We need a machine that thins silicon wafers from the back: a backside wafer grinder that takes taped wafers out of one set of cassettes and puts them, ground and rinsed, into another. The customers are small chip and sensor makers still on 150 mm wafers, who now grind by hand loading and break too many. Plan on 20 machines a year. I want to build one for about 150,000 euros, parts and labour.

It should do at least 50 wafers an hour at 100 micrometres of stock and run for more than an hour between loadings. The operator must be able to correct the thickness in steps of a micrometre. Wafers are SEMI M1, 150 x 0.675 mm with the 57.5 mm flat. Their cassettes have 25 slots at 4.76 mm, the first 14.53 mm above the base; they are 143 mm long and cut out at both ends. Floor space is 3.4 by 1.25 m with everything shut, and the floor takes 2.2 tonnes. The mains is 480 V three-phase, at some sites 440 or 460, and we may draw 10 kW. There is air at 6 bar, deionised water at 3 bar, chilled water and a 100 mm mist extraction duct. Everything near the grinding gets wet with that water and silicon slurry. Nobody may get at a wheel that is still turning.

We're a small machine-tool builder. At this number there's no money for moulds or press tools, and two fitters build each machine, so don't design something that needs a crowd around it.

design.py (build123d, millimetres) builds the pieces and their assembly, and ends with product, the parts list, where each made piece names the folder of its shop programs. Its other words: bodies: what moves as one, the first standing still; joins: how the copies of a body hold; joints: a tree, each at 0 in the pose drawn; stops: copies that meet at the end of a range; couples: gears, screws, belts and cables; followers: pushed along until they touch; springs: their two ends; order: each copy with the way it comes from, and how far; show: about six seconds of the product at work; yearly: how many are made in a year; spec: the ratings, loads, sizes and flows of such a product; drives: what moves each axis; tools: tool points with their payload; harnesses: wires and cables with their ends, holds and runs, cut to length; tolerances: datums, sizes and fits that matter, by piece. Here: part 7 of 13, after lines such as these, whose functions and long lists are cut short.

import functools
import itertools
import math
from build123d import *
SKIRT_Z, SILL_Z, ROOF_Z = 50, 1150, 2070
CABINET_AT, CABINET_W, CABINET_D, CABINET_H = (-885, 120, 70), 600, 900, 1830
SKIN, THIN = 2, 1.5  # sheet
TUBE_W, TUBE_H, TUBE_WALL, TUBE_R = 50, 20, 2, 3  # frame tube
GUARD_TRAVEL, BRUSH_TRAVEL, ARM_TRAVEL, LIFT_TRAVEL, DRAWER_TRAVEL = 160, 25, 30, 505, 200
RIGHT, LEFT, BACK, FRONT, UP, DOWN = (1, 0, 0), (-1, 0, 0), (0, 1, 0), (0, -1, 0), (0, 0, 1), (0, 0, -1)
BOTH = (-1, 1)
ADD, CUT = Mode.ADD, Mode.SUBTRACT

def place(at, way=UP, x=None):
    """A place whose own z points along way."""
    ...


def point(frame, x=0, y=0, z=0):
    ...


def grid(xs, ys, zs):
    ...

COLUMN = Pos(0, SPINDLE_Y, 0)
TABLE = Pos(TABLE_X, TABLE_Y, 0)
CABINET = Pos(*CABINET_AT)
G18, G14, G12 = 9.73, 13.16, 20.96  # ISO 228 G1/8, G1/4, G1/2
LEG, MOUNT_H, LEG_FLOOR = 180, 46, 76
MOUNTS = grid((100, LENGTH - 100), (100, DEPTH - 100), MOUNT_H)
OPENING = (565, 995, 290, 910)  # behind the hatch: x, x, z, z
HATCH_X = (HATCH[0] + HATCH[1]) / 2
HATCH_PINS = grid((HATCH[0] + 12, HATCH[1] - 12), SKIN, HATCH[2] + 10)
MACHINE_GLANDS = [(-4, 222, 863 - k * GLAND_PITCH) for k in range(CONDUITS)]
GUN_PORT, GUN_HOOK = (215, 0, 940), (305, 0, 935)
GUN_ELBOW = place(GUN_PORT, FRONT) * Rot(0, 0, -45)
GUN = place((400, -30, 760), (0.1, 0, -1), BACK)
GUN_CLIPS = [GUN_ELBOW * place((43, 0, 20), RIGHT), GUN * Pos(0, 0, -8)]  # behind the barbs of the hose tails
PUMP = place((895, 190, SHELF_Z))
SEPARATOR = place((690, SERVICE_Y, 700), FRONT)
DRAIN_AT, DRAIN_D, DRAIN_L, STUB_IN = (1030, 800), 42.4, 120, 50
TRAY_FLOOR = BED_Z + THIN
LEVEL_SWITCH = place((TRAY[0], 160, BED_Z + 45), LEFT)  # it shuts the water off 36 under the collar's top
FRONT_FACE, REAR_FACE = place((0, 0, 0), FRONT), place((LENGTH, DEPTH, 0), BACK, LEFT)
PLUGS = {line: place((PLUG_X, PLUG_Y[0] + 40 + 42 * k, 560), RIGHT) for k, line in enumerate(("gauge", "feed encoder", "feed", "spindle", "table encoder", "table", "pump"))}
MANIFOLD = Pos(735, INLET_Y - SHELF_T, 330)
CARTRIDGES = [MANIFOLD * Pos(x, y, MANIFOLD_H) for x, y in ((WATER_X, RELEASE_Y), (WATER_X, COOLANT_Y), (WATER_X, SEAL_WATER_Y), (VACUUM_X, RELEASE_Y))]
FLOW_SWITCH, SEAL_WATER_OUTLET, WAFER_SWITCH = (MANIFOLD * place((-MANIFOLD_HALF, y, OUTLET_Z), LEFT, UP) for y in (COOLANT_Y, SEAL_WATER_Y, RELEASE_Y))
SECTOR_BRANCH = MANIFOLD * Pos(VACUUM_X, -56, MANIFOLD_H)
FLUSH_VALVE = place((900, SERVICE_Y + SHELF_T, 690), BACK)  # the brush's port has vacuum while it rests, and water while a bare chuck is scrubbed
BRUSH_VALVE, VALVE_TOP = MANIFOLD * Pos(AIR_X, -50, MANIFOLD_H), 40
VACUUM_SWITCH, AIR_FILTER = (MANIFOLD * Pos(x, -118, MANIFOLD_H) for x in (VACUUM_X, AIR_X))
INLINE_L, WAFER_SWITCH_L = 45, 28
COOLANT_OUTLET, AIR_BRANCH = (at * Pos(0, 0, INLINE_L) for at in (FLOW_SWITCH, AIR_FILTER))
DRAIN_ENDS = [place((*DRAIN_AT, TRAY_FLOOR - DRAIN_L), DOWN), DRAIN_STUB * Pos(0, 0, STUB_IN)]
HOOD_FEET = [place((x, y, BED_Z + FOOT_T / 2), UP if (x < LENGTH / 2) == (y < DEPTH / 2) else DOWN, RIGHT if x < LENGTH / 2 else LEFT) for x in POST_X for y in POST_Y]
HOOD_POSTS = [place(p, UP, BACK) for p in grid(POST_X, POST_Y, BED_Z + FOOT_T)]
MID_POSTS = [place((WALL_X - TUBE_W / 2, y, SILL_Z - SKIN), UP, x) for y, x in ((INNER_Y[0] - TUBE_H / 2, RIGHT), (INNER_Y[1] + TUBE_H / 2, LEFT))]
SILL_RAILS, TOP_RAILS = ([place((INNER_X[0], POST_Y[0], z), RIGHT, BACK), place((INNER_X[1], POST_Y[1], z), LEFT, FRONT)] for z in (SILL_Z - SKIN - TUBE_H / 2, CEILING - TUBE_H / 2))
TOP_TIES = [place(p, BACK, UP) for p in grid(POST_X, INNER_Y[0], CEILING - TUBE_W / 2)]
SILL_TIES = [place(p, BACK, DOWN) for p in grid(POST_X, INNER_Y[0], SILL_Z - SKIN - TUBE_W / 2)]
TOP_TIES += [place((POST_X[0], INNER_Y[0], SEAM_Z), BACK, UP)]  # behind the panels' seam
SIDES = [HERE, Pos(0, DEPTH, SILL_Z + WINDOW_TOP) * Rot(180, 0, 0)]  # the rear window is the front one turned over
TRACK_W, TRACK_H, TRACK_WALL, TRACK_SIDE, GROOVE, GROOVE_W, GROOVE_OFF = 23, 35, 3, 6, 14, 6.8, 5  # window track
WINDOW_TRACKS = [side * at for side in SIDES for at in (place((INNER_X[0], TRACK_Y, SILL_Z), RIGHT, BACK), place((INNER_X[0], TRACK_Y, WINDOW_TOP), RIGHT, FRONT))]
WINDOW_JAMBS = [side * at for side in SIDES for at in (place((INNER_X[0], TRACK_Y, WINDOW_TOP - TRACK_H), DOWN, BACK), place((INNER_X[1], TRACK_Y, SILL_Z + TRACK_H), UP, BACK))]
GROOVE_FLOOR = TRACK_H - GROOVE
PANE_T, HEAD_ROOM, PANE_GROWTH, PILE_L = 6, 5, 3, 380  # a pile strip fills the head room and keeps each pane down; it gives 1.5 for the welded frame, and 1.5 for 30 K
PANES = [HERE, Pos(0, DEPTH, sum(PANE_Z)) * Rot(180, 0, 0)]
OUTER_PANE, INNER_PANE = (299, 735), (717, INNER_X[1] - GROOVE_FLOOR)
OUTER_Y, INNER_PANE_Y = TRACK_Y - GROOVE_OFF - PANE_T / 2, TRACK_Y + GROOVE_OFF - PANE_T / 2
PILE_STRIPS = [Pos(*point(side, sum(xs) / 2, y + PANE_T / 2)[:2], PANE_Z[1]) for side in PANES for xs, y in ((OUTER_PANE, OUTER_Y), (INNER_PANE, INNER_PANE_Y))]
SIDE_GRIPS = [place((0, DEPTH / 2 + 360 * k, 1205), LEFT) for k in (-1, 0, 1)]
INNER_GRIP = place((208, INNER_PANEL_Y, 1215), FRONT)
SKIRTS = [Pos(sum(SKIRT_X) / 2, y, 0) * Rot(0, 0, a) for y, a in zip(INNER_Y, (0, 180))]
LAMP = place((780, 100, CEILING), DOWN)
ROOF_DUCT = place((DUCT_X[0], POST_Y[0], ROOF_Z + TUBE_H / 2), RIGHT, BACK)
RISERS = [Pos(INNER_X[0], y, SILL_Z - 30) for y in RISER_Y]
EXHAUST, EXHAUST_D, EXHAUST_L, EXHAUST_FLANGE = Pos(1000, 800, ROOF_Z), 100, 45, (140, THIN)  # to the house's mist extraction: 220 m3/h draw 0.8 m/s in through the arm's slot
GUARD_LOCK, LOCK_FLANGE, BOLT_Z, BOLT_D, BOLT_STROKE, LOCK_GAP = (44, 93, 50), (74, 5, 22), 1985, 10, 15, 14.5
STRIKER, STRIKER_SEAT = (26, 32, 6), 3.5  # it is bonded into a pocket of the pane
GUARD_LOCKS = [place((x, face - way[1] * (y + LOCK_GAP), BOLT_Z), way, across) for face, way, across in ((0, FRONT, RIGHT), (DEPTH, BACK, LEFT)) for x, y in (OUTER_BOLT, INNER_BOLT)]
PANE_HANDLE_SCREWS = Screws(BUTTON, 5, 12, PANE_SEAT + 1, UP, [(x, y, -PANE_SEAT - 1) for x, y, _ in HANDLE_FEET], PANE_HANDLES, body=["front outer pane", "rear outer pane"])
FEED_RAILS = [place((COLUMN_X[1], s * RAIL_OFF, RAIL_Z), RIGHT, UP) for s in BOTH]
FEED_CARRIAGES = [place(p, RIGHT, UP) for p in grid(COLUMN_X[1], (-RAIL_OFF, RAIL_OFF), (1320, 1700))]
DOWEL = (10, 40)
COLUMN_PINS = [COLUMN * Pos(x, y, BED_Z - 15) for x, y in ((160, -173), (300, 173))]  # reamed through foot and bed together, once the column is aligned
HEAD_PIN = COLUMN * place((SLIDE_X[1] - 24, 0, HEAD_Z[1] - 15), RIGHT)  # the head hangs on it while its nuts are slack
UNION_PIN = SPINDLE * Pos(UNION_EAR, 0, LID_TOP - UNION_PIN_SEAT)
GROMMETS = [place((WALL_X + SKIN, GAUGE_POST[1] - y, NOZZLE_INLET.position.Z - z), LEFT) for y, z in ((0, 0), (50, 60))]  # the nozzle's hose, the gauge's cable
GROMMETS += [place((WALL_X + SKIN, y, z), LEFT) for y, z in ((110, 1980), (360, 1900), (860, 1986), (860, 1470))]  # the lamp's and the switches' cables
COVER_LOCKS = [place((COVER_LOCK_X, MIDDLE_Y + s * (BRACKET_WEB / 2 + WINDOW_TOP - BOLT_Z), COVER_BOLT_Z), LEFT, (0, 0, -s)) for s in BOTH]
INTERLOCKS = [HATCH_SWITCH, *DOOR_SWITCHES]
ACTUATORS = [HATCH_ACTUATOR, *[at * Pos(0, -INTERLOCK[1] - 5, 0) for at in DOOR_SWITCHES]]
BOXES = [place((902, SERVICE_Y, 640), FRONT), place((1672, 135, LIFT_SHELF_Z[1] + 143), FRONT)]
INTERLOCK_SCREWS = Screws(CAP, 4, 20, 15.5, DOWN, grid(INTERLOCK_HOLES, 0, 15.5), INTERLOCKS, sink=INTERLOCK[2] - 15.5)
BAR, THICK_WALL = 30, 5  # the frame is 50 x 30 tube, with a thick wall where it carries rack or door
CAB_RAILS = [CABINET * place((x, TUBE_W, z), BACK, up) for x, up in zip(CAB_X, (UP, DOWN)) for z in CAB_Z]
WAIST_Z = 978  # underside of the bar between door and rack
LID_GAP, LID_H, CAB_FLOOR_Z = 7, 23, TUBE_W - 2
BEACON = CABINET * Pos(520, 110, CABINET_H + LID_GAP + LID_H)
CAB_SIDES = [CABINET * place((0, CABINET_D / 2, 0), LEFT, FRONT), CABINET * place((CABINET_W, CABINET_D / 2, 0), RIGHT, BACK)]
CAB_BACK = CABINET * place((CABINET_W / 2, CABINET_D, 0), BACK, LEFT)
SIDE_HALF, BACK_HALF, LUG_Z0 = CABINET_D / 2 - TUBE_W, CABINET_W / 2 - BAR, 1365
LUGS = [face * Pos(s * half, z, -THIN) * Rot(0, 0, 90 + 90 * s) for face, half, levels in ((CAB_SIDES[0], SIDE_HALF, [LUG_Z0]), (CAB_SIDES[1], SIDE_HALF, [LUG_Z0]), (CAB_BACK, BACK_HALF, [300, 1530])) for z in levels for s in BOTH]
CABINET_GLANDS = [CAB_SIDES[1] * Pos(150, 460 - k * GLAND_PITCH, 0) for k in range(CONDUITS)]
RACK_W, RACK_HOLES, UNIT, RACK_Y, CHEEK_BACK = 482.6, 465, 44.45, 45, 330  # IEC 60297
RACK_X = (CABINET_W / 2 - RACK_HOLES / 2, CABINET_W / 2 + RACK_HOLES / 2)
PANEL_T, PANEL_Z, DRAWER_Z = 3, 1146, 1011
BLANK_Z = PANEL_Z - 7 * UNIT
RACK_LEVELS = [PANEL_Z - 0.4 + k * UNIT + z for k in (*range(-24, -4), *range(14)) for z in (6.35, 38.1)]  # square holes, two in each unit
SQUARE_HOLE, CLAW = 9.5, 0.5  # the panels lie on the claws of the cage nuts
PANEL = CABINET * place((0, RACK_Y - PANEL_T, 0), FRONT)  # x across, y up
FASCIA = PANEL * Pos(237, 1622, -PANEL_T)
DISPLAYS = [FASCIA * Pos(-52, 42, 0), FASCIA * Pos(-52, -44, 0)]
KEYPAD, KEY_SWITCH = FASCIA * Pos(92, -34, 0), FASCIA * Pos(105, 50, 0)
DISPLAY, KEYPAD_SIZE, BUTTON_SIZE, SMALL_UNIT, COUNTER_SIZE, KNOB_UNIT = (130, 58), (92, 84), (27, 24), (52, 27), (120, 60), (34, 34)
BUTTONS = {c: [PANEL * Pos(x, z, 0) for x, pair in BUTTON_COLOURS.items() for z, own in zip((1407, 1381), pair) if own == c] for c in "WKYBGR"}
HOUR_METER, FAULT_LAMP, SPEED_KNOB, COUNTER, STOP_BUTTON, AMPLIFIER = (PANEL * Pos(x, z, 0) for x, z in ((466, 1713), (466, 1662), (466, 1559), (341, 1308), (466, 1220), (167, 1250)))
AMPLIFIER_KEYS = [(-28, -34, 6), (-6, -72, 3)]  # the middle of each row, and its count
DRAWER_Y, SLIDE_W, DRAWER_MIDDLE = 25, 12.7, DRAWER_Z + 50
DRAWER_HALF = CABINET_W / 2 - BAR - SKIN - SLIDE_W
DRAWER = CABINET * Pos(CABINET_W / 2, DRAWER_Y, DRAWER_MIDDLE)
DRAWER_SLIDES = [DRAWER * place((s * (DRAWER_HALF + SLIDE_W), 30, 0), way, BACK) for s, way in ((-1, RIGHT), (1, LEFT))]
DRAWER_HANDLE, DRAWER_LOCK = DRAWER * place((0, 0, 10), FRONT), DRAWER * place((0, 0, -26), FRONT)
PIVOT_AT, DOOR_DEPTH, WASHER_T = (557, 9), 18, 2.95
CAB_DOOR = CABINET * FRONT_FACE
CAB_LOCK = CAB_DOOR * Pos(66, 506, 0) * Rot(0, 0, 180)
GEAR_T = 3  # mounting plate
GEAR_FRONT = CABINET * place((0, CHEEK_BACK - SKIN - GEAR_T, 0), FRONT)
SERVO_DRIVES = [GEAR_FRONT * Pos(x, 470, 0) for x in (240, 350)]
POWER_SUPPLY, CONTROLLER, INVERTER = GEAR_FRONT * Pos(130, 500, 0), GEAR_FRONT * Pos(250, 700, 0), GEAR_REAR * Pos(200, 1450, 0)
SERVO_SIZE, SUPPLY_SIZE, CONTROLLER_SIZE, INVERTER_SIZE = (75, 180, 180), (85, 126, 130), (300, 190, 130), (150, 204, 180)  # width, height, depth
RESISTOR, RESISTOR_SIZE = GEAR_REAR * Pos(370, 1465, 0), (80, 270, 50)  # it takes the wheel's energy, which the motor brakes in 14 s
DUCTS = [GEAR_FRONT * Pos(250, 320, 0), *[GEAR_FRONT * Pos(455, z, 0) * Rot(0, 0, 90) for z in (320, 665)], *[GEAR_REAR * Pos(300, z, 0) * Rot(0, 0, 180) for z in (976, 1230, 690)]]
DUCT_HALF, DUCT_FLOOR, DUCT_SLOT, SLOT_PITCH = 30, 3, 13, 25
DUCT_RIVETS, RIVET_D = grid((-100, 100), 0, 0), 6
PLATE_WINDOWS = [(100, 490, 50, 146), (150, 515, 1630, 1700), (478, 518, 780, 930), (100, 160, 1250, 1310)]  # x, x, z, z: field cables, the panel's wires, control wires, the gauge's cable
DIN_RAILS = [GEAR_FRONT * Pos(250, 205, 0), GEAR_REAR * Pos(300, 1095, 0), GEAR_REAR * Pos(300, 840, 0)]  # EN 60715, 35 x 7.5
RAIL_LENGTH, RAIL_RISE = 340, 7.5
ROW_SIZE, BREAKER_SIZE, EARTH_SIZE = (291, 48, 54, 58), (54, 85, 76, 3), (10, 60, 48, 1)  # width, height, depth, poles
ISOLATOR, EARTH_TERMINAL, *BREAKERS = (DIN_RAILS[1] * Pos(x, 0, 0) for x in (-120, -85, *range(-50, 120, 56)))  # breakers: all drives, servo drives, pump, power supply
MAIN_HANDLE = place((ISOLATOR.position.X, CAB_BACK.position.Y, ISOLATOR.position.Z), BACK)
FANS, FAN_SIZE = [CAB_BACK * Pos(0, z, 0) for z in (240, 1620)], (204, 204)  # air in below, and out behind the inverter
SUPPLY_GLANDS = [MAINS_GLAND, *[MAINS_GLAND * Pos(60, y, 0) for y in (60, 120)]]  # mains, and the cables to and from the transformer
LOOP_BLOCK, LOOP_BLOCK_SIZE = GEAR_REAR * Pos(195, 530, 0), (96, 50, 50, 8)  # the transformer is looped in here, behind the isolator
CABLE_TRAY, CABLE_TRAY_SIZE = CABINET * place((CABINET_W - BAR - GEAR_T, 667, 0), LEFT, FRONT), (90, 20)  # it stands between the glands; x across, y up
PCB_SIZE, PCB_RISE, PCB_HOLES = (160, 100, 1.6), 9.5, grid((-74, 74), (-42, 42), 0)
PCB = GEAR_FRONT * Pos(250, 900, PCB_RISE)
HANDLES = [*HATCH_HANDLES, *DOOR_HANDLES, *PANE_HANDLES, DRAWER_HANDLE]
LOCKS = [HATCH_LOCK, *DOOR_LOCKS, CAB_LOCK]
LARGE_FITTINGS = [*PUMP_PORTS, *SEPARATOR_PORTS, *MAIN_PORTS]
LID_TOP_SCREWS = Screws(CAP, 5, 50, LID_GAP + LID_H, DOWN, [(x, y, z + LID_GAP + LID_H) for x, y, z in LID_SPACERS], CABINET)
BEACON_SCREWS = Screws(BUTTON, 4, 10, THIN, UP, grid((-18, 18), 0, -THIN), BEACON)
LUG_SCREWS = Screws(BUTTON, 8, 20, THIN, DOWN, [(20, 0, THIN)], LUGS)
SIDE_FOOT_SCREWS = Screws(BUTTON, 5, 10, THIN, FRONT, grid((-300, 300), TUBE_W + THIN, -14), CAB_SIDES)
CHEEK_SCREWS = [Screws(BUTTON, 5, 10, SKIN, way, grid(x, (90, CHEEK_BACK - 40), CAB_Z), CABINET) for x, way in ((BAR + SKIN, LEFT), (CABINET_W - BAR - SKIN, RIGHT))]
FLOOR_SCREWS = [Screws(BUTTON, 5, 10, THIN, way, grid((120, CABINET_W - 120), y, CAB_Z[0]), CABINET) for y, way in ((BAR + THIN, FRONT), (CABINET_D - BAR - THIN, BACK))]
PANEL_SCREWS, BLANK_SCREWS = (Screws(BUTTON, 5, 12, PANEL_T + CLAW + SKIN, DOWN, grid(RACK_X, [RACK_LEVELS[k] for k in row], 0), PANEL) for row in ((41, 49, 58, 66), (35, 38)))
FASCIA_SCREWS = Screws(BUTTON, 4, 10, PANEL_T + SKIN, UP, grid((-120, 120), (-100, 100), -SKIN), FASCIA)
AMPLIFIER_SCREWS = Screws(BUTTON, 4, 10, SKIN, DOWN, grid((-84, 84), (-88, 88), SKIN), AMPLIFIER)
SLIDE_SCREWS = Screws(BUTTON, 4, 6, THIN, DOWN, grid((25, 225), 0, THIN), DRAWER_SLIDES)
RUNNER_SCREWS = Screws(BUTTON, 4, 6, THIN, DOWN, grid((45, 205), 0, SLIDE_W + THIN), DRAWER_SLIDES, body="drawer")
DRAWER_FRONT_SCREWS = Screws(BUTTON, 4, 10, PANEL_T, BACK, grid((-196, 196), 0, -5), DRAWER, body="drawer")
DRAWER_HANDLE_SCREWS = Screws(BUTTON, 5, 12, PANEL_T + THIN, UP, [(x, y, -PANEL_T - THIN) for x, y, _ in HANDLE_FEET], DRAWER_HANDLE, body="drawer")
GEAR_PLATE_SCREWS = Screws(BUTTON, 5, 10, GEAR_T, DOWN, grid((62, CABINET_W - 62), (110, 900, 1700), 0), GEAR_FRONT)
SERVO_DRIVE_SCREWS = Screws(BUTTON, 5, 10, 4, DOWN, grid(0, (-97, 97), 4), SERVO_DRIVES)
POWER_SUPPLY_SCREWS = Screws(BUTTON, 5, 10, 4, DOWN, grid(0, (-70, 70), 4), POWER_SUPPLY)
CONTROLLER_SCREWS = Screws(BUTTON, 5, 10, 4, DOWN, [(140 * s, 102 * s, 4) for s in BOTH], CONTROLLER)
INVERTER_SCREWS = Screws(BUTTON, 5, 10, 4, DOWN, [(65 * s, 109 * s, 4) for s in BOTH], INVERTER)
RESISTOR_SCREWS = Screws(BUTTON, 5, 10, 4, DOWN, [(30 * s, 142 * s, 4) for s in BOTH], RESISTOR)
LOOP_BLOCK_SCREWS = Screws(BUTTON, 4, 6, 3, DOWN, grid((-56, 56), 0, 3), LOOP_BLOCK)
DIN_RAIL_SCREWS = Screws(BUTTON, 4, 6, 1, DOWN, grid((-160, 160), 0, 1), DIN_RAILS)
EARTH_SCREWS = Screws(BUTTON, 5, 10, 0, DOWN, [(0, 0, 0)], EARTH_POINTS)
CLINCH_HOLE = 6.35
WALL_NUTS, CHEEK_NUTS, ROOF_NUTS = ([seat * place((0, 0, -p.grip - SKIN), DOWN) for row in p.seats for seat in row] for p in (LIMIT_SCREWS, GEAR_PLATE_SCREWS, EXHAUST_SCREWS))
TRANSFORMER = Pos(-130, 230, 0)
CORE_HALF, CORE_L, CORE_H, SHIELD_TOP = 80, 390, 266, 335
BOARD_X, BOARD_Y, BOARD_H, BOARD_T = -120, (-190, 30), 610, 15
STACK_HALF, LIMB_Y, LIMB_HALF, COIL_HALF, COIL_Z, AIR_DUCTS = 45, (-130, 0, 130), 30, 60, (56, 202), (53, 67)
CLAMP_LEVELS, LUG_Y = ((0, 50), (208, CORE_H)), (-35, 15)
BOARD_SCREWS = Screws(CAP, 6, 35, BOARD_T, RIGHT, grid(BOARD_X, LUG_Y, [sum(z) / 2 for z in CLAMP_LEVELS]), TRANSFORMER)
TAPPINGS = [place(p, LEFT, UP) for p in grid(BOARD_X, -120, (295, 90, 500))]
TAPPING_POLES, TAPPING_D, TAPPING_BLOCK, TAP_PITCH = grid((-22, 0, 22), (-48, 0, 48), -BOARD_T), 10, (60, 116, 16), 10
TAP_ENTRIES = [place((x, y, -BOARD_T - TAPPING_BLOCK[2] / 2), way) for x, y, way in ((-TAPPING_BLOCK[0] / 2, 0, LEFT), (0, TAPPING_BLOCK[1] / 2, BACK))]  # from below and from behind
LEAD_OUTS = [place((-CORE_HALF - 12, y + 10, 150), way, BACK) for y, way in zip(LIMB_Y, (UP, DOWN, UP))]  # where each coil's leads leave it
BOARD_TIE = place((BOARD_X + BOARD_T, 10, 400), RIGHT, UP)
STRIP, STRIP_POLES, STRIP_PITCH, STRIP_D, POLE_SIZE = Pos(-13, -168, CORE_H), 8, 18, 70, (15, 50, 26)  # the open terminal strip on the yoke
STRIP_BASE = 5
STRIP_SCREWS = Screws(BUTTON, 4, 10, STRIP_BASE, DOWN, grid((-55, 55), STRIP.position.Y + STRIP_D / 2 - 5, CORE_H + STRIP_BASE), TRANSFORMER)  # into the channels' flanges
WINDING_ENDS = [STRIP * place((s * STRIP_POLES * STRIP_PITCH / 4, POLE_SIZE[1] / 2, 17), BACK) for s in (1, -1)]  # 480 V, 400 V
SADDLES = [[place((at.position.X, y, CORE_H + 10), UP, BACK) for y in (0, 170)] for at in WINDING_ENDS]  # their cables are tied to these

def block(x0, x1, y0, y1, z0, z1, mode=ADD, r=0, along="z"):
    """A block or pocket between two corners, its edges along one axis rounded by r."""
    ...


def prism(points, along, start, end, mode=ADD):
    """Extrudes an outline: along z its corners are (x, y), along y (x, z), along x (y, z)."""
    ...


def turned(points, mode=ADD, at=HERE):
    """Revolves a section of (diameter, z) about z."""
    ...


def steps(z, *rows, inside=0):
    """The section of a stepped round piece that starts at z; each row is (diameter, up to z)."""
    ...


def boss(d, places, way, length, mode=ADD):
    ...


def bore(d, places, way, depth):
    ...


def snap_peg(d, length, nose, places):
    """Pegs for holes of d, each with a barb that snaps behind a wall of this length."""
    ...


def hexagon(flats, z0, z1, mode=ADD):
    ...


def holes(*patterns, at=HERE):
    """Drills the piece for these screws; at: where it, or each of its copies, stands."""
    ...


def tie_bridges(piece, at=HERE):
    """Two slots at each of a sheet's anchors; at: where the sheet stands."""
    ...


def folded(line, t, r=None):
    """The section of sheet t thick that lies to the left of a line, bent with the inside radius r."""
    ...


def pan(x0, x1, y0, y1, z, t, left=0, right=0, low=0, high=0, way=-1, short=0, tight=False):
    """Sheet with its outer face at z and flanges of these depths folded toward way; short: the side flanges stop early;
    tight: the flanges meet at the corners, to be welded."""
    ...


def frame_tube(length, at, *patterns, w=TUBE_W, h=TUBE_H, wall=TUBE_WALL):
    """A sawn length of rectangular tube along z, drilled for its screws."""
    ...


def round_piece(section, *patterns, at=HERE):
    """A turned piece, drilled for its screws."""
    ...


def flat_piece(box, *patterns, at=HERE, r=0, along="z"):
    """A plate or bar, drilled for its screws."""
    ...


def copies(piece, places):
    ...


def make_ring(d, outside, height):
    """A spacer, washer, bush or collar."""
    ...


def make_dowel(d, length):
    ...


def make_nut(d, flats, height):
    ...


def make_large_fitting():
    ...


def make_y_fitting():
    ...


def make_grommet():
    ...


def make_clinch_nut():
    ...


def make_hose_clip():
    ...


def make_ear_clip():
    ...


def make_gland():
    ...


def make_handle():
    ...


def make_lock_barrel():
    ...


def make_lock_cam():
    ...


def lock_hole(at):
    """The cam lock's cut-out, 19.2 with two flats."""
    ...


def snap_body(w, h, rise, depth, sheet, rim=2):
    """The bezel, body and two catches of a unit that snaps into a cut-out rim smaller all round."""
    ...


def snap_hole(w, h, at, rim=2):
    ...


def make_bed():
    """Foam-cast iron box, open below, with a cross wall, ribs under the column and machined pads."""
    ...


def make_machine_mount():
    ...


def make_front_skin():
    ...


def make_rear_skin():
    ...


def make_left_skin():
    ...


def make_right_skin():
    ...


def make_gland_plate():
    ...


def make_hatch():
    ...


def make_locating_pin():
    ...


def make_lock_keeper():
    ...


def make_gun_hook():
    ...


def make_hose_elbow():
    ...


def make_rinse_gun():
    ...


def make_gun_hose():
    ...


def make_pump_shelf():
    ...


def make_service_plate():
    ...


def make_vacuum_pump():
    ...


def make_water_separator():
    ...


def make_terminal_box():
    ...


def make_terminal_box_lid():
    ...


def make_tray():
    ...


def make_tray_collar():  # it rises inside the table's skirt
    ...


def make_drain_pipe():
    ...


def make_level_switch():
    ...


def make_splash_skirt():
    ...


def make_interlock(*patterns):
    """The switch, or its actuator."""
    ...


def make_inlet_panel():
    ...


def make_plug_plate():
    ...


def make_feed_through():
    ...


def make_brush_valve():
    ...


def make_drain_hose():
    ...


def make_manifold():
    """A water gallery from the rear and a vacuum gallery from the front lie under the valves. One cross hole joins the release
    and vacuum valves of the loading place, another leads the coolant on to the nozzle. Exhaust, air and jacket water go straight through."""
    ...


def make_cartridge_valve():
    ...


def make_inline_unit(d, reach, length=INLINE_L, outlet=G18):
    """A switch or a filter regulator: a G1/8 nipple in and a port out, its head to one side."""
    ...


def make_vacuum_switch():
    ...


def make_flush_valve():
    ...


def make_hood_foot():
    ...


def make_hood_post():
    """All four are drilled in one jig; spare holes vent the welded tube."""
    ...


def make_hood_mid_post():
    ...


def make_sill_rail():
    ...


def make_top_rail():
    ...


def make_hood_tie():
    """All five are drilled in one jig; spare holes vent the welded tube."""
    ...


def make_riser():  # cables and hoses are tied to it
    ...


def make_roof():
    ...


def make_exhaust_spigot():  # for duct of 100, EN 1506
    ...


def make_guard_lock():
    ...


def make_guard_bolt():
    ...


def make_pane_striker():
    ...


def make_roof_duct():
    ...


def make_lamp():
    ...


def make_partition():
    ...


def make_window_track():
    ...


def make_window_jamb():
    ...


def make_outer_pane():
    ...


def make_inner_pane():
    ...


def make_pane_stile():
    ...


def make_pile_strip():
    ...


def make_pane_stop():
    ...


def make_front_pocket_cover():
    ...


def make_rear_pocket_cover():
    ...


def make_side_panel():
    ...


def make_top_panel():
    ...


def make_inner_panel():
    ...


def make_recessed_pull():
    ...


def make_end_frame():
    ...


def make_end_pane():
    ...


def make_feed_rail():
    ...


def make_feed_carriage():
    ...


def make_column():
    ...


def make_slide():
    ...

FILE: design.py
def make_cabinet_rail():
    return frame_tube(2 * SIDE_HALF, CAB_RAILS, *CHEEK_SCREWS, SIDE_FOOT_SCREWS, LID_TOP_SCREWS, h=BAR, wall=THICK_WALL)


def make_panel_lug():
    return flat_piece((0, 35, -15, 15, -5, 0), LUG_SCREWS, at=LUGS[0])


def cabinet_side(at):
    pan(2 - SIDE_HALF, SIDE_HALF - 2, TUBE_W, CABINET_H - TUBE_W - 3, 0, THIN, low=25, high=25)
    holes(LUG_SCREWS, SIDE_FOOT_SCREWS, at=at)


def make_cabinet_left_side():
    with BuildPart() as side:
        cabinet_side(CAB_SIDES[0])
    return side.part


def make_cabinet_right_side():
    with BuildPart() as side:
        cabinet_side(CAB_SIDES[1])
        bore(25.2, [point(CAB_SIDES[1].inverse() * at) for at in CABINET_GLANDS], DOWN, THIN)
        bore(20.2, [point(CAB_SIDES[1].inverse() * at) for at in SUPPLY_GLANDS], DOWN, THIN)
    return side.part


def make_gland_bar():  # one nut for all the glands, which stiffens the side
    conduits, cables = ([point(CABINET_GLANDS[0].inverse() * at) for at in row] for row in (CABINET_GLANDS, SUPPLY_GLANDS))
    low, (x, y, _) = conduits[-1][1], cables[-1]
    with BuildPart() as bar:
        prism([(u, v, 4) for u, v in ((-20, 22), (-20, low - 22), (x + 18, low - 22), (x + 18, y + 18), (x - 18, y + 18), (x - 18, low + 18), (20, low + 18), (20, 22))], "z", -THIN - 6, -THIN)
        bore(25, conduits, DOWN, THIN + 6)
        bore(20, cables, DOWN, THIN + 6)
    return bar.part


def make_cable_tray():
    width, depth = CABLE_TRAY_SIZE
    with BuildPart() as tray:
        pan(-width / 2, width / 2, 20, CABINET_H - 20, -GEAR_T, GEAR_T, left=depth, right=depth, way=1)
        tie_bridges("Cable tray", CABLE_TRAY)
        holes(EARTH_SCREWS, at=CABLE_TRAY)
    return tray.part


def make_cabinet_back():
    with BuildPart() as back:
        pan(2 - BACK_HALF, BACK_HALF - 2, TUBE_W + 2, CABINET_H - TUBE_W - 2, 0, THIN, low=25, high=25)
        snap_hole(*FAN_SIZE, [CAB_BACK.inverse() * at for at in FANS], 13.5)
        snap_hole(66, 66, [CAB_BACK.inverse() * MAIN_HANDLE], 10)
        holes(LUG_SCREWS, at=CAB_BACK)
    return back.part


def make_lid_spacer():
    return make_ring(6, 12, LID_GAP + LID_H - THIN)


def make_name_plate():
    return flat_piece((-160, 160, -28, 28, 0, 1.5), r=2)


def make_number_plate():
    return flat_piece((-16, 16, -26, 26, 0, 1.5), r=2)


def make_cabinet_floor():
    with BuildPart() as floor:
        pan(BAR + 24, CABINET_W - BAR - 24, BAR, CABINET_D - BAR, CAB_FLOOR_Z, THIN, low=35, high=35)
        for x in (170, 250, 330, 410):  # cable slots
            block(x - 5, x + 5, 90, 600, 0, TUBE_W, CUT, r=4)
        tie_bridges("Cabinet floor", CABINET)
        holes(*FLOOR_SCREWS, at=CABINET)
    return floor.part


def make_cabinet_lid():
    with BuildPart() as lid:
        pan(0, CABINET_W, 0, CABINET_D, CABINET_H + LID_GAP + LID_H, THIN, *[LID_H] * 4)
        bore(12, point(CABINET.inverse() * BEACON), DOWN, THIN)
        holes(LID_TOP_SCREWS, BEACON_SCREWS, at=CABINET)
    return lid.part


def make_beacon():
    return round_piece([(0, 0), (60, 0), (60, 22), (54, 24), (50, 105, 18), (0, 105)], BEACON_SCREWS, at=BEACON)


def rack_cheek():
    lip, face = RACK_X[0] + 8.5, RACK_Y + CLAW
    with BuildPart() as cheek:
        prism(folded([(lip, CHEEK_BACK), (BAR, CHEEK_BACK), (BAR, face), (lip, face)], SKIN), "z", 12, CABINET_H - 12)
        block(0, lip, face - 10, face + 6, DRAWER_Z, PANEL_Z - 2, CUT, r=2, along="x")
        for y in (face - 10, CHEEK_BACK - 6):
            block(0, lip, y, y + 16, 0, TUBE_W + 5, CUT, r=2, along="x")
        with Locations(*grid(RACK_X[0], face, RACK_LEVELS)):
            Box(SQUARE_HOLE, 3 * SKIN, SQUARE_HOLE, mode=CUT)
        bore(CLINCH_HOLE, [point(CABINET.inverse() * at) for at in CHEEK_NUTS], FRONT, SKIN)
        holes(*CHEEK_SCREWS, SLIDE_SCREWS, at=CABINET)
    return cheek.part


def make_left_rack_cheek():
    return rack_cheek()


def make_right_rack_cheek():
    with BuildPart() as cheek:
        mirror(rack_cheek(), about=Plane.YZ.offset(CABINET_W / 2))
        tie_bridges("Right rack cheek", CABINET)
    return cheek.part


def make_cabinet_door():
    with BuildPart() as door:
        pan(BAR + 3, PIVOT_AT[0] + 9.5, TUBE_W + 3, WAIST_Z - 3, 0, THIN, *[DOOR_DEPTH] * 4)
        lock_hole(CAB_DOOR.inverse() * CAB_LOCK)
        bore(6.2, (PIVOT_AT[0], TUBE_W, -PIVOT_AT[1]), BACK, WAIST_Z)
    return door.part


def make_door_stiffener():
    with BuildPart() as channel:
        pan(125, 160, TUBE_W + 15, WAIST_Z - 15, -THIN, THIN, left=14, right=14)
    return channel.part


def make_shoulder_screw():
    with BuildPart() as screw:
        turned(steps(-6, (5, 0), (6, 5), (10, 9)))
        hexagon(3, 6.5, 9, CUT)
    return screw.part


def rack_panel(z, units):
    block((CABINET_W - RACK_W) / 2, (CABINET_W + RACK_W) / 2, z, z + units * UNIT - 0.8, -PANEL_T, 0, r=2)


def make_blank_panel():
    with BuildPart() as panel:
        rack_panel(BLANK_Z, 3)
        holes(BLANK_SCREWS, at=PANEL)
    return panel.part


def make_control_panel():
    cut_outs = [((290, 184), [FASCIA]), (BUTTON_SIZE, sum(BUTTONS.values(), [])), (SMALL_UNIT, [HOUR_METER, FAULT_LAMP]), (KNOB_UNIT, [SPEED_KNOB]), (COUNTER_SIZE, [COUNTER]), ((156, 170), [AMPLIFIER])]
    with BuildPart() as panel:
        rack_panel(PANEL_Z, 14)
        for size, places in cut_outs:
            snap_hole(*size, [PANEL.inverse() * at for at in places])
        bore(22.3, point(PANEL.inverse() * STOP_BUTTON), DOWN, PANEL_T)
        holes(PANEL_SCREWS, FASCIA_SCREWS, AMPLIFIER_SCREWS, at=PANEL)
    return panel.part


def make_fascia():
    with BuildPart() as fascia:
        block(-152, 152, -110, 110, -SKIN, 0, r=3)
        for size, places in ((DISPLAY, DISPLAYS), (KEYPAD_SIZE, [KEYPAD]), (KNOB_UNIT, [KEY_SWITCH])):
            snap_hole(*size, [FASCIA.inverse() * at for at in places])
        holes(FASCIA_SCREWS, at=FASCIA)
    return fascia.part


def make_bezel():
    with BuildPart() as bezel:
        block(-156, 156, -111, 111, PANEL_T, PANEL_T + 10, r=3)
        block(-141, 141, -88, 88, PANEL_T, PANEL_T + 10, CUT, r=4)
        holes(FASCIA_SCREWS, at=FASCIA)
    return bezel.part


def make_panel_unit(size, depth, sheet=PANEL_T, rise=4, knob=None, keys=None):
    """A display, lamp, button, knob or keypad that snaps into a panel."""
    with BuildPart() as unit:
        snap_body(*size, rise, depth, sheet)
        if knob:
            turned([(0, rise), (knob[0], rise), (knob[0] - 4, rise + knob[1], 2), (0, rise + knob[1])])
        if keys:
            across, up = (size[0] - 8) / keys[0], (size[1] - 8) / keys[1]
            with Locations((0, 0, rise)):
                with GridLocations(across, up, *keys):
                    Box(across - 4, up - 4, 6)
    return unit.part


def make_preset_counter():
    half = COUNTER_SIZE[0] / 2
    with BuildPart() as counter:
        add(make_panel_unit(COUNTER_SIZE, 90, rise=12, keys=(5, 2)))
        block(-half - 9, half + 9, -7, 7, 0, 4, r=5)  # lugs
        boss(7, grid((-half - 4.5, half + 4.5), 0, 4), UP, 5)
    return counter.part


def make_drawer_lock():
    with BuildPart() as lock:
        add(make_panel_unit((22, 22), 20, rise=2, knob=(18, 8)))
        prism([(-4, 9), (4, 9), (4, 14), (11, 17, 3), (11, 34, 8), (-11, 34, 8), (-11, 17, 3), (-4, 14)], "x", -1, 1)  # its key
        bore(4, (-1, 0, 29), RIGHT, 2)
    return lock.part


def make_stop_button_body():
    with BuildPart() as body:
        turned(steps(-47, (21, -12), (22, 0), (29.5, 11)))
        block(-28, 28, -28, 28, 0, 1, r=8)
    return body.part


def make_stop_button_head():
    return round_piece([(0, 11), (20, 11), (20, 20), (40, 20), (40, 34, 8), (0, 39)])


def make_amplifier_case():
    with BuildPart() as case:
        block(-92, 92, -96, 96, 0, SKIN, r=3)
        block(-75, 75, -82, 82, -160, 0)
        for x, y, count in AMPLIFIER_KEYS:
            block(x - 7 * count, x + 7 * count, y - 7, y + 7, SKIN, 4)
            with Locations((x, y, 7)), GridLocations(14, 1, count, 1):
                Box(11, 10, 6)
        holes(AMPLIFIER_SCREWS, at=AMPLIFIER)
    return case.part


def make_meter_frame():
    with BuildPart() as frame:
        block(-77, 77, 2, 95, SKIN, 14, r=2)
        block(-71, 71, 16, 90, 6, 14, CUT)
        block(-1, 1, 15, 76, 11, 12)  # needle
    return frame.part


def make_meter_dial():
    with BuildPart() as dial:
        block(-71, 71, 16, 90, 6, 10)
        with Locations((0, -10, 10)):
            with PolarLocations(88, 13, 54, 78):
                Box(9, 0.8, 0.6, mode=CUT)
    return dial.part


def make_amplifier_knob():
    return round_piece([(0, SKIN), (20, SKIN), (20, 5), (15, 6), (13, 18, 2), (0, 18)])


def make_drawer_front():
    with BuildPart() as front:
        block(-DRAWER_HALF, DRAWER_HALF, 0, PANEL_T, DRAWER_Z - DRAWER_MIDDLE, DRAWER_Z - DRAWER_MIDDLE + 3 * UNIT - 0.8, r=2, along="y")
        snap_hole(22, 22, [DRAWER.inverse() * DRAWER_LOCK])
        holes(DRAWER_FRONT_SCREWS, DRAWER_HANDLE_SCREWS, at=DRAWER)
    return front.part


def make_drawer_box():
    with BuildPart() as box:
        pan(-DRAWER_HALF, DRAWER_HALF, PANEL_T, 285, -46, THIN, 75, 75, 75, 75, way=1)
        block(-12, 12, 0, 10, -37, -15, CUT, r=2, along="y")
        holes(RUNNER_SCREWS, DRAWER_FRONT_SCREWS, DRAWER_HANDLE_SCREWS, at=DRAWER)
    return box.part


def make_slide_channel():
    with BuildPart() as channel:
        block(0, 250, -22.5, 22.5, 0, 11)
        prism([(-18.05, 3.95), (18.05, 3.95), (18.05, 9.05), (12.05, 9.05), (12.05, 11), (-12.05, 11), (-12.05, 9.05), (-18.05, 9.05)], "x", 0, 246, CUT)
        block(0, 246, -6, 6, THIN, 4, CUT)
        block(236 - DRAWER_TRAVEL, 246, -20.5, 20.5, 3.95, 9.05, CUT)
        holes(SLIDE_SCREWS, at=DRAWER_SLIDES[0])
    return channel.part


def make_slide_runner():
    with BuildPart() as runner:
        block(0, 246, -18, 18, 4, 9)
        block(0, 246, -12, 12, 9, SLIDE_W)
        block(236, 246, -20, 20, 4, 9)
        bore(10, [point(DRAWER_SLIDES[0].inverse() * seat) for seat in SLIDE_SCREWS.seats[0]], UP, SLIDE_W)
        holes(RUNNER_SCREWS, at=DRAWER_SLIDES[0])
    return runner.part


def make_mounting_plate():
    with BuildPart() as plate:
        block(42, CABINET_W - 42, 75, 1740, -GEAR_T, 0, r=5)
        for window in PLATE_WINDOWS:
            block(*window, -GEAR_T, 0, CUT, r=15)
        bore(4.8, [point(GEAR_FRONT.inverse() * PCB, *p) for p in PCB_HOLES], DOWN, PCB_RISE + GEAR_T)
        bore(RIVET_D, [(*point(GEAR_FRONT.inverse() * duct, *p)[:2], 0) for duct in DUCTS for p in DUCT_RIVETS], DOWN, GEAR_T)
        tie_bridges("Mounting plate", GEAR_FRONT)
        holes(GEAR_PLATE_SCREWS, SERVO_DRIVE_SCREWS, POWER_SUPPLY_SCREWS, CONTROLLER_SCREWS, INVERTER_SCREWS, LOOP_BLOCK_SCREWS, RESISTOR_SCREWS, DIN_RAIL_SCREWS, EARTH_SCREWS, at=GEAR_FRONT)
    return plate.part


def make_plate_unit(w, h, depth, pattern, at):
    """A drive, supply or controller with two lugs, cooling slots and a row of terminals."""
    with BuildPart() as unit:
        block(-w / 2, w / 2, -h / 2, h / 2, 4, depth - 10, r=3)
        for s in BOTH:
            block(-w / 2, w / 2, s * (h / 2 - 14), s * (h / 2 + 14), 0, 4)
        block(6 - w / 2, w / 2 - 6, 8 - h / 2, 30 - h / 2, depth - 10, depth)
        block(10 - w / 2, w / 2 - 10, h / 2 - 45, h / 2 - 15, depth - 12, depth, CUT)
        with Locations((0, h / 2, depth / 2)):
            with GridLocations(12, 1, int(w / 12) - 1, 1):
                Box(4, 6, depth / 2, mode=CUT)
        holes(pattern, at=at)
    return unit.part


def make_servo_drive():
    face = SERVO_SIZE[2] - 10
    with BuildPart() as drive:
        add(make_plate_unit(*SERVO_SIZE, SERVO_DRIVE_SCREWS, SERVO_DRIVES[0]))
        block(-33, 33, 14, 42, face, face + 12)
        block(-26, 26, -56, 14, face, face + 12)
        block(-21, 21, -14, 14, face, face + 12, CUT)  # round the encoder's socket
        bore(3.5, grid(range(-20, 21, 8), (-46, -26, 28), face + 12), DOWN, 5)
    return drive.part


def make_inverter():  # its own fan blows up through the fins at its back
    w, h, _ = INVERTER_SIZE
    with BuildPart() as inverter:
        add(make_plate_unit(*INVERTER_SIZE, INVERTER_SCREWS, INVERTER))
        with Locations((0, 25, 28)):
            with GridLocations(9, 1, 15, 1):
                Box(6, h, 36, mode=CUT)
        with Locations((0, 45 - h / 2, 28)):
            Box(w, 40, 36, mode=CUT)
    return inverter.part


def make_braking_resistor():
    w, h, depth = RESISTOR_SIZE
    with BuildPart() as resistor:
        block(-w / 2, w / 2, -h / 2 - 14, h / 2 + 14, 0, 4)
        block(-w / 2, w / 2, -h / 2, h / 2, 4, depth)
        holes(RESISTOR_SCREWS, at=RESISTOR)
    return resistor.part


def make_wire_duct():
    """Its two middle fingers are broken out on each side, for a branch."""
    with BuildPart() as duct:
        block(-RAIL_LENGTH / 2, RAIL_LENGTH / 2, -DUCT_HALF, DUCT_HALF, 0, 78)
        block(-RAIL_LENGTH / 2, RAIL_LENGTH / 2, 2 - DUCT_HALF, DUCT_HALF - 2, DUCT_FLOOR, 78, CUT)
        with Locations((0, 0, 48)):
            Box(2 * SLOT_PITCH, 2 * DUCT_HALF, 66, mode=CUT)
            with GridLocations(SLOT_PITCH, 1, 13, 1):
                Box(DUCT_SLOT, 2 * DUCT_HALF, 66, mode=CUT)
        snap_peg(RIVET_D, GEAR_T, 2, [place(p, DOWN) for p in DUCT_RIVETS])
        boss(2 * RIVET_D, DUCT_RIVETS, UP, DUCT_FLOOR + 1.5)
    return duct.part


def make_duct_cover():
    with BuildPart() as cover:
        block(-RAIL_LENGTH / 2, RAIL_LENGTH / 2, -DUCT_HALF - 1.5, DUCT_HALF + 1.5, 70, 80)
        block(-RAIL_LENGTH / 2, RAIL_LENGTH / 2, -DUCT_HALF, DUCT_HALF, 70, 78, CUT)
    return cover.part


def make_driver_board():
    w, h, t = PCB_SIZE
    with BuildPart() as board:
        block(-w / 2, w / 2, -h / 2, h / 2, 0, t)
        bore(4, PCB_HOLES, UP, t)
    return board.part


def make_board_support():
    """A barb at each end snaps behind the plate and over the board."""
    back, top = -PCB_RISE - GEAR_T, PCB_SIZE[2]
    with BuildPart() as support:
        turned([(0, back - 2.8), (3, back - 2.8), (5.4, back), *steps(back, (4.7, -PCB_RISE), (8, 0), (3.9, top))[1:-1], (4.6, top), (2.5, top + 5), (0, top + 5)])
        for z0, z1 in ((back - 2.8, -PCB_RISE), (-2, top + 5)):
            block(-0.6, 0.6, -5, 5, z0, z1, CUT)
    return support.part


def make_filter_fan():
    with BuildPart() as fan:
        snap_body(*FAN_SIZE, 12, 30, THIN, 13.5)
        block(-60, 60, -60, 60, -68, -30, r=6)
        turned(steps(-68, (116, -10), inside=50), CUT)
        with Locations((0, 0, 2)):
            with GridLocations(1, 16, 1, 10):
                Box(160, 9, 26, mode=CUT)
    return fan.part


def make_main_handle():  # it works the isolator through a square shaft
    reach = MAIN_HANDLE.position.Y - ISOLATOR.position.Y - BREAKER_SIZE[2]
    with BuildPart() as handle:
        snap_body(66, 66, 6, 20, THIN, 10)
        turned(steps(6, (50, 16)))
        block(-30, 30, -6, 6, 16, 34, r=5)
        block(-3, 3, -3, 3, -reach - 15, -20)
    return handle.part


def make_isolator():
    with BuildPart() as isolator:
        add(make_rail_unit(*BREAKER_SIZE[:3], 4))
        block(-3.05, 3.05, -3.05, 3.05, BREAKER_SIZE[2] - 20, BREAKER_SIZE[2], CUT)
    return isolator.part


def make_din_rail():
    half = [(13.5, 0), (13.5, RAIL_RISE - 1), (17.5, RAIL_RISE - 1), (17.5, RAIL_RISE), (12.5, RAIL_RISE), (12.5, 1)]
    with BuildPart() as rail:
        prism(half + [(-y, z) for y, z in half[::-1]], "x", -RAIL_LENGTH / 2, RAIL_LENGTH / 2)
        holes(DIN_RAIL_SCREWS, at=DIN_RAILS[0])
    return rail.part


def make_rail_unit(w, h, depth, poles):
    """Switchgear that clips on a 35 mm rail, with a screw terminal for each pole above and below."""
    half = [(17.55, RAIL_RISE), (17.55, RAIL_RISE - 1.05), (16.9, RAIL_RISE - 1.05), (17.6, 3), (h / 2, 3), (h / 2, 0.7 * depth), (0.28 * h, 0.7 * depth), (0.28 * h, depth)]
    with BuildPart() as unit:
        prism(half + [(-y, z) for y, z in half[::-1]], "x", -w / 2, w / 2)
        bore(min(6, 0.6 * w / poles), grid([w * (k + 0.5) / poles - w / 2 for k in range(poles)], (-0.39 * h, 0.39 * h), 0.7 * depth), DOWN, 6)
    return unit.part


# ================================================================ mains transformer
def make_transformer_core():
    """Three limbs between two yokes, clamped by channels. Air rises through ducts between the layers of each coil."""
    half, yoke = CORE_L / 2, LIMB_Y[2] + LIMB_HALF
    with BuildPart() as core:
        for y in LIMB_Y:
            block(-STACK_HALF, STACK_HALF, y - LIMB_HALF, y + LIMB_HALF, 8, CORE_H)
            block(-CORE_HALF, CORE_HALF, y - COIL_HALF, y + COIL_HALF, *COIL_Z, r=25)
            for x, s in itertools.product(AIR_DUCTS, BOTH):
                block(s * x - 4, s * x + 4, y - 40, y + 40, *COIL_Z, CUT)
        with Locations(*LEAD_OUTS), Locations((0, 0, -10)):
            Box(32, 24, 20)
        for z in ((8, CLAMP_LEVELS[0][1]), CLAMP_LEVELS[1]):
            block(-STACK_HALF, STACK_HALF, -yoke, yoke, *z)
        for z0, z1 in CLAMP_LEVELS:
            for s in BOTH:
                block(s * STACK_HALF, s * CORE_HALF, -half, half, z0, z1)
                block(s * (STACK_HALF + 5), s * CORE_HALF, -half, half, z0 + 5, z1 - 5, CUT)
            block(BOARD_X + BOARD_T, -STACK_HALF, LUG_Y[0] - 10, LUG_Y[1] + 10, z0, z1)
        block(-CORE_HALF, CORE_HALF, -half, 5 - half, *CLAMP_LEVELS[1])  # an angle across the front carries the terminal strip
        block(-CORE_HALF, CORE_HALF, -half, -yoke, CORE_H - 5, CORE_H)
        block(CORE_HALF, CORE_HALF + 5, -half, half, CLAMP_LEVELS[1][0], SHIELD_TOP, r=5, along="x")
        for x, y, z in (point(at) for row in SADDLES for at in row):
            block(-CORE_HALF, CORE_HALF, y - 20, y + 20, CORE_H, CORE_H + 3)
            block(x - 5, x + 5, y - 20, y + 20, CORE_H, z)
            block(x - 5, x + 5, y - 10, y + 10, CORE_H + 3, z - 3, CUT)
        holes(BOARD_SCREWS, STRIP_SCREWS, at=TRANSFORMER)
    return core.part


def make_terminal_strip():
    """Eight poles between partitions; their screws lie deep in wells, out of a finger's reach."""
    low = (Align.CENTER, Align.CENTER, Align.MIN)
    with BuildPart() as strip:
        Box(STRIP_POLES * STRIP_PITCH + 3, STRIP_D, STRIP_BASE, align=low)
        with GridLocations(STRIP_PITCH, 1, STRIP_POLES + 1, 1):
            Box(STRIP_PITCH - POLE_SIZE[0], POLE_SIZE[1], POLE_SIZE[2] + 10, align=low)
        with GridLocations(STRIP_PITCH, 1, STRIP_POLES, 1) as poles:
            Box(*POLE_SIZE, align=low)
        xs = [at.position.X for at in poles.local_locations]
        bore(7, grid(xs, (-12, 12), POLE_SIZE[2]), DOWN, 8)
        for s in BOTH:
            bore(6, grid(xs, s * POLE_SIZE[1] / 2, WINDING_ENDS[0].position.Z - CORE_H), (0, -s, 0), 6)
        holes(STRIP_SCREWS, at=TRANSFORMER * STRIP)
    return strip.part


def make_tapping_board():
    with BuildPart() as board:
        block(BOARD_X, BOARD_X + BOARD_T, *BOARD_Y, 4, BOARD_H, r=3, along="x")
        bore(TAPPING_D, [point(at, *p) for at in TAPPINGS for p in TAPPING_POLES], LEFT, BOARD_T)
        bore(5, [point(BOARD_TIE, y=6 * s) for s in BOTH], LEFT, BOARD_T)
        holes(BOARD_SCREWS, at=TRANSFORMER)
    return board.part


def make_tapping_terminal():
    """It snaps through the board from behind. Each terminal has three shrouded screws: tap, link and line."""
    h, w, t = TAPPING_BLOCK
    with BuildPart() as terminal:
        block(-h / 2, h / 2, -w / 2, w / 2, -BOARD_T - t, -BOARD_T, r=4)
        snap_peg(TAPPING_D, BOARD_T, 6, [Pos(p) for p in TAPPING_POLES])
        bore(5, [(x, y, 6) for x, y, _ in TAPPING_POLES], DOWN, 10)
        with Locations(*TAP_ENTRIES), GridLocations(TAP_PITCH, 1, 4, 1):
            Hole(2.5, 4)
    return terminal.part

def make_loop_block():
    w, h, depth, poles = LOOP_BLOCK_SIZE
    with BuildPart() as terminals:
        block(-w / 2 - 16, w / 2 + 16, -h / 2, h / 2, 0, 3, r=3)
        with Locations((0, 0, depth / 2)), GridLocations(w / poles, 1, poles, 1):
            Box(w / poles - 0.6, h, depth)
        holes(LOOP_BLOCK_SCREWS, at=LOOP_BLOCK)
    return terminals.part


# ================================================================ the machine
if __name__ == "__main__":
    assembly = Compound(children=[
        make_bed(),  # Bed-1
        *copies(make_machine_mount(), [Pos(p) for p in MOUNTS]),  # Machine mount
        *copies(make_nut(16, 24, 14.8), [Pos(x, y, LEG_FLOOR) for x, y, _ in MOUNTS]),  # Nut M16
        FRONT_FACE * make_front_skin(),  # Front skin-1
        REAR_FACE * make_rear_skin(),  # Rear skin-1
        make_left_skin(),  # Left skin-1
        make_right_skin(),  # Right skin-1
        make_gland_plate(),  # Gland plate-1
        *copies(make_gland(), [place(p, LEFT) for p in MACHINE_GLANDS] + CABINET_GLANDS),  # Conduit gland
        make_hatch(),  # Hatch-1
        *copies(make_locating_pin(), [place(p, FRONT) for p in HATCH_PINS]),  # Locating pin
        Pos(HATCH_X, SKIN, OPENING[3]) * make_lock_keeper(),  # Lock keeper-1
        *copies(make_handle(), HANDLES),  # Bow handle
        *copies(make_lock_barrel(), LOCKS),  # Lock barrel
        *copies(make_lock_cam(), LOCKS),  # Lock cam
        *copies(make_nut(19, 22, 4), [at * Pos(0, 0, -4 - t) for at, t in zip(LOCKS, (SKIN, THIN, THIN, THIN))]),  # Barrel nut
        place(GUN_HOOK, FRONT) * make_gun_hook(),  # Gun hook-1
        GUN_ELBOW * make_hose_elbow(),  # Hose elbow-1
        GUN * make_rinse_gun(),  # Rinse gun-1
        make_gun_hose(),  # Gun hose-1
        make_pump_shelf(),  # Pump shelf-1
        make_service_plate(),  # Service plate-1
        PUMP * make_vacuum_pump(),  # Vacuum pump-1
        SEPARATOR * make_water_separator(),  # Water separator-1
        *copies(make_terminal_box(), BOXES),  # Terminal box
        *copies(make_terminal_box_lid(), BOXES),  # Terminal box lid
        make_tray(),  # Tray-1
        TABLE * Pos(0, 0, TRAY_FLOOR) * make_tray_collar(),  # Tray collar-1
        *copies(make_drain_pipe(), [Pos(*DRAIN_AT, TRAY_FLOOR), DRAIN_ENDS[1]]),  # Drain pipe
        make_drain_hose(),  # Drain hose-1
        LEVEL_SWITCH * make_level_switch(),  # Level switch-1
        *copies(make_splash_skirt(), SKIRTS),  # Splash skirt
        BRUSH_VALVE * make_brush_valve(),  # Brush valve-1
        make_plug_plate(),  # Plug plate-1
        *copies(make_feed_through(), PLUGS.values()),  # Feed-through
        *copies(make_hose_clip(), [at * Pos(0, 0, -20) for at in DRAIN_ENDS]),  # Hose clip
        *copies(make_ear_clip(), GUN_CLIPS),  # Ear clip
        make_inlet_panel(),  # Inlet panel-1
        MANIFOLD * make_manifold(),  # Manifold-1
        *copies(make_cartridge_valve(), CARTRIDGES),  # Cartridge valve
        WAFER_SWITCH * make_inline_unit(16, 40, WAFER_SWITCH_L, G14),  # Wafer switch-1
        FLUSH_VALVE * make_flush_valve(),  # Flush valve-1
        FLOW_SWITCH * make_inline_unit(16, 40),  # Flow switch-1
        AIR_FILTER * make_inline_unit(18, 55),  # Seal air filter-1
        VACUUM_SWITCH * make_vacuum_switch(),  # Vacuum switch-1
        *copies(make_y_fitting(), [AIR_BRANCH, SECTOR_BRANCH]),  # Y fitting
        *copies(make_large_fitting(), LARGE_FITTINGS),  # Large fitting
        *copies(make_interlock(INTERLOCK_SCREWS), INTERLOCKS),  # Interlock switch
        *copies(make_interlock(), ACTUATORS),  # Interlock actuator
        *copies(make_guard_lock(), GUARD_LOCKS + COVER_LOCKS),  # Guard lock
        *copies(make_guard_bolt(), GUARD_LOCKS + COVER_LOCKS),  # Guard bolt
        *copies(make_pane_striker(), [at * Pos(0, 0, LOCK_GAP + STRIKER_SEAT) for at in GUARD_LOCKS]),  # Pane striker

        *copies(make_hood_foot(), HOOD_FEET),  # Hood foot
        *copies(make_hood_post(), HOOD_POSTS),  # Hood post
        *copies(make_hood_mid_post(), MID_POSTS),  # Hood mid post
        *copies(make_sill_rail(), SILL_RAILS),  # Sill rail
        *copies(make_top_rail(), TOP_RAILS),  # Top rail
        *copies(make_hood_tie(), TOP_TIES + SILL_TIES),  # Hood tie
        *copies(make_riser(), RISERS),  # Riser
        make_roof(),  # Roof-1
        ROOF_DUCT * make_roof_duct(),  # Roof duct-1
        EXHAUST * make_exhaust_spigot(),  # Exhaust spigot-1
        LAMP * make_lamp(),  # Lamp-1
        make_partition(),  # Partition-1
        *copies(make_grommet(), GROMMETS),  # Grommet
        *copies(make_clinch_nut(), WALL_NUTS + CHEEK_NUTS + ROOF_NUTS),  # Clinch nut M5
        *copies(make_window_track(), WINDOW_TRACKS),  # Window track
        *copies(make_window_jamb(), WINDOW_JAMBS),  # Window jamb
        *copies(make_outer_pane(), PANES),  # Outer pane
        *copies(make_inner_pane(), PANES),  # Inner pane
        *copies(make_ring(5.3, 10, 1), [seat * Pos(0, 0, -1) for row in PANE_HANDLE_SCREWS.seats for seat in row]),  # Pane washer
        *copies(make_pane_stile(), [side * Pos(OUTER_PANE[1], OUTER_Y, SILL_Z + TRACK_H) for side in SIDES]),  # Pane stile
        *copies(make_pane_stop(), [side * Pos(OUTER_PANE[1], OUTER_Y + PANE_T / 2, SILL_Z + GROOVE_FLOOR) for side in SIDES]),  # Pane stop
        *copies(make_pile_strip(), PILE_STRIPS),  # Pile strip
        make_front_pocket_cover(),  # Front pocket cover-1
        make_rear_pocket_cover(),  # Rear pocket cover-1
        make_side_panel(),  # Side panel-1
        make_top_panel(),  # Top panel-1
        make_inner_panel(),  # Inner panel-1
        *copies(make_recessed_pull(), [*SIDE_GRIPS, INNER_GRIP]),  # Recessed pull
        make_end_frame(),  # End frame-1
        make_end_pane(),  # End pane-1

        COLUMN * make_column(),  # Column-1
        *copies(make_dowel(*DOWEL), [*COLUMN_PINS, HEAD_PIN, UNION_PIN]),  # Dowel pin
        *copies(make_feed_rail(), [COLUMN * at for at in FEED_RAILS]),  # Feed rail
        *copies(make_feed_carriage(), [COLUMN * at for at in FEED_CARRIAGES]),  # Feed carriage
        COLUMN * make_slide(),  # Slide-1
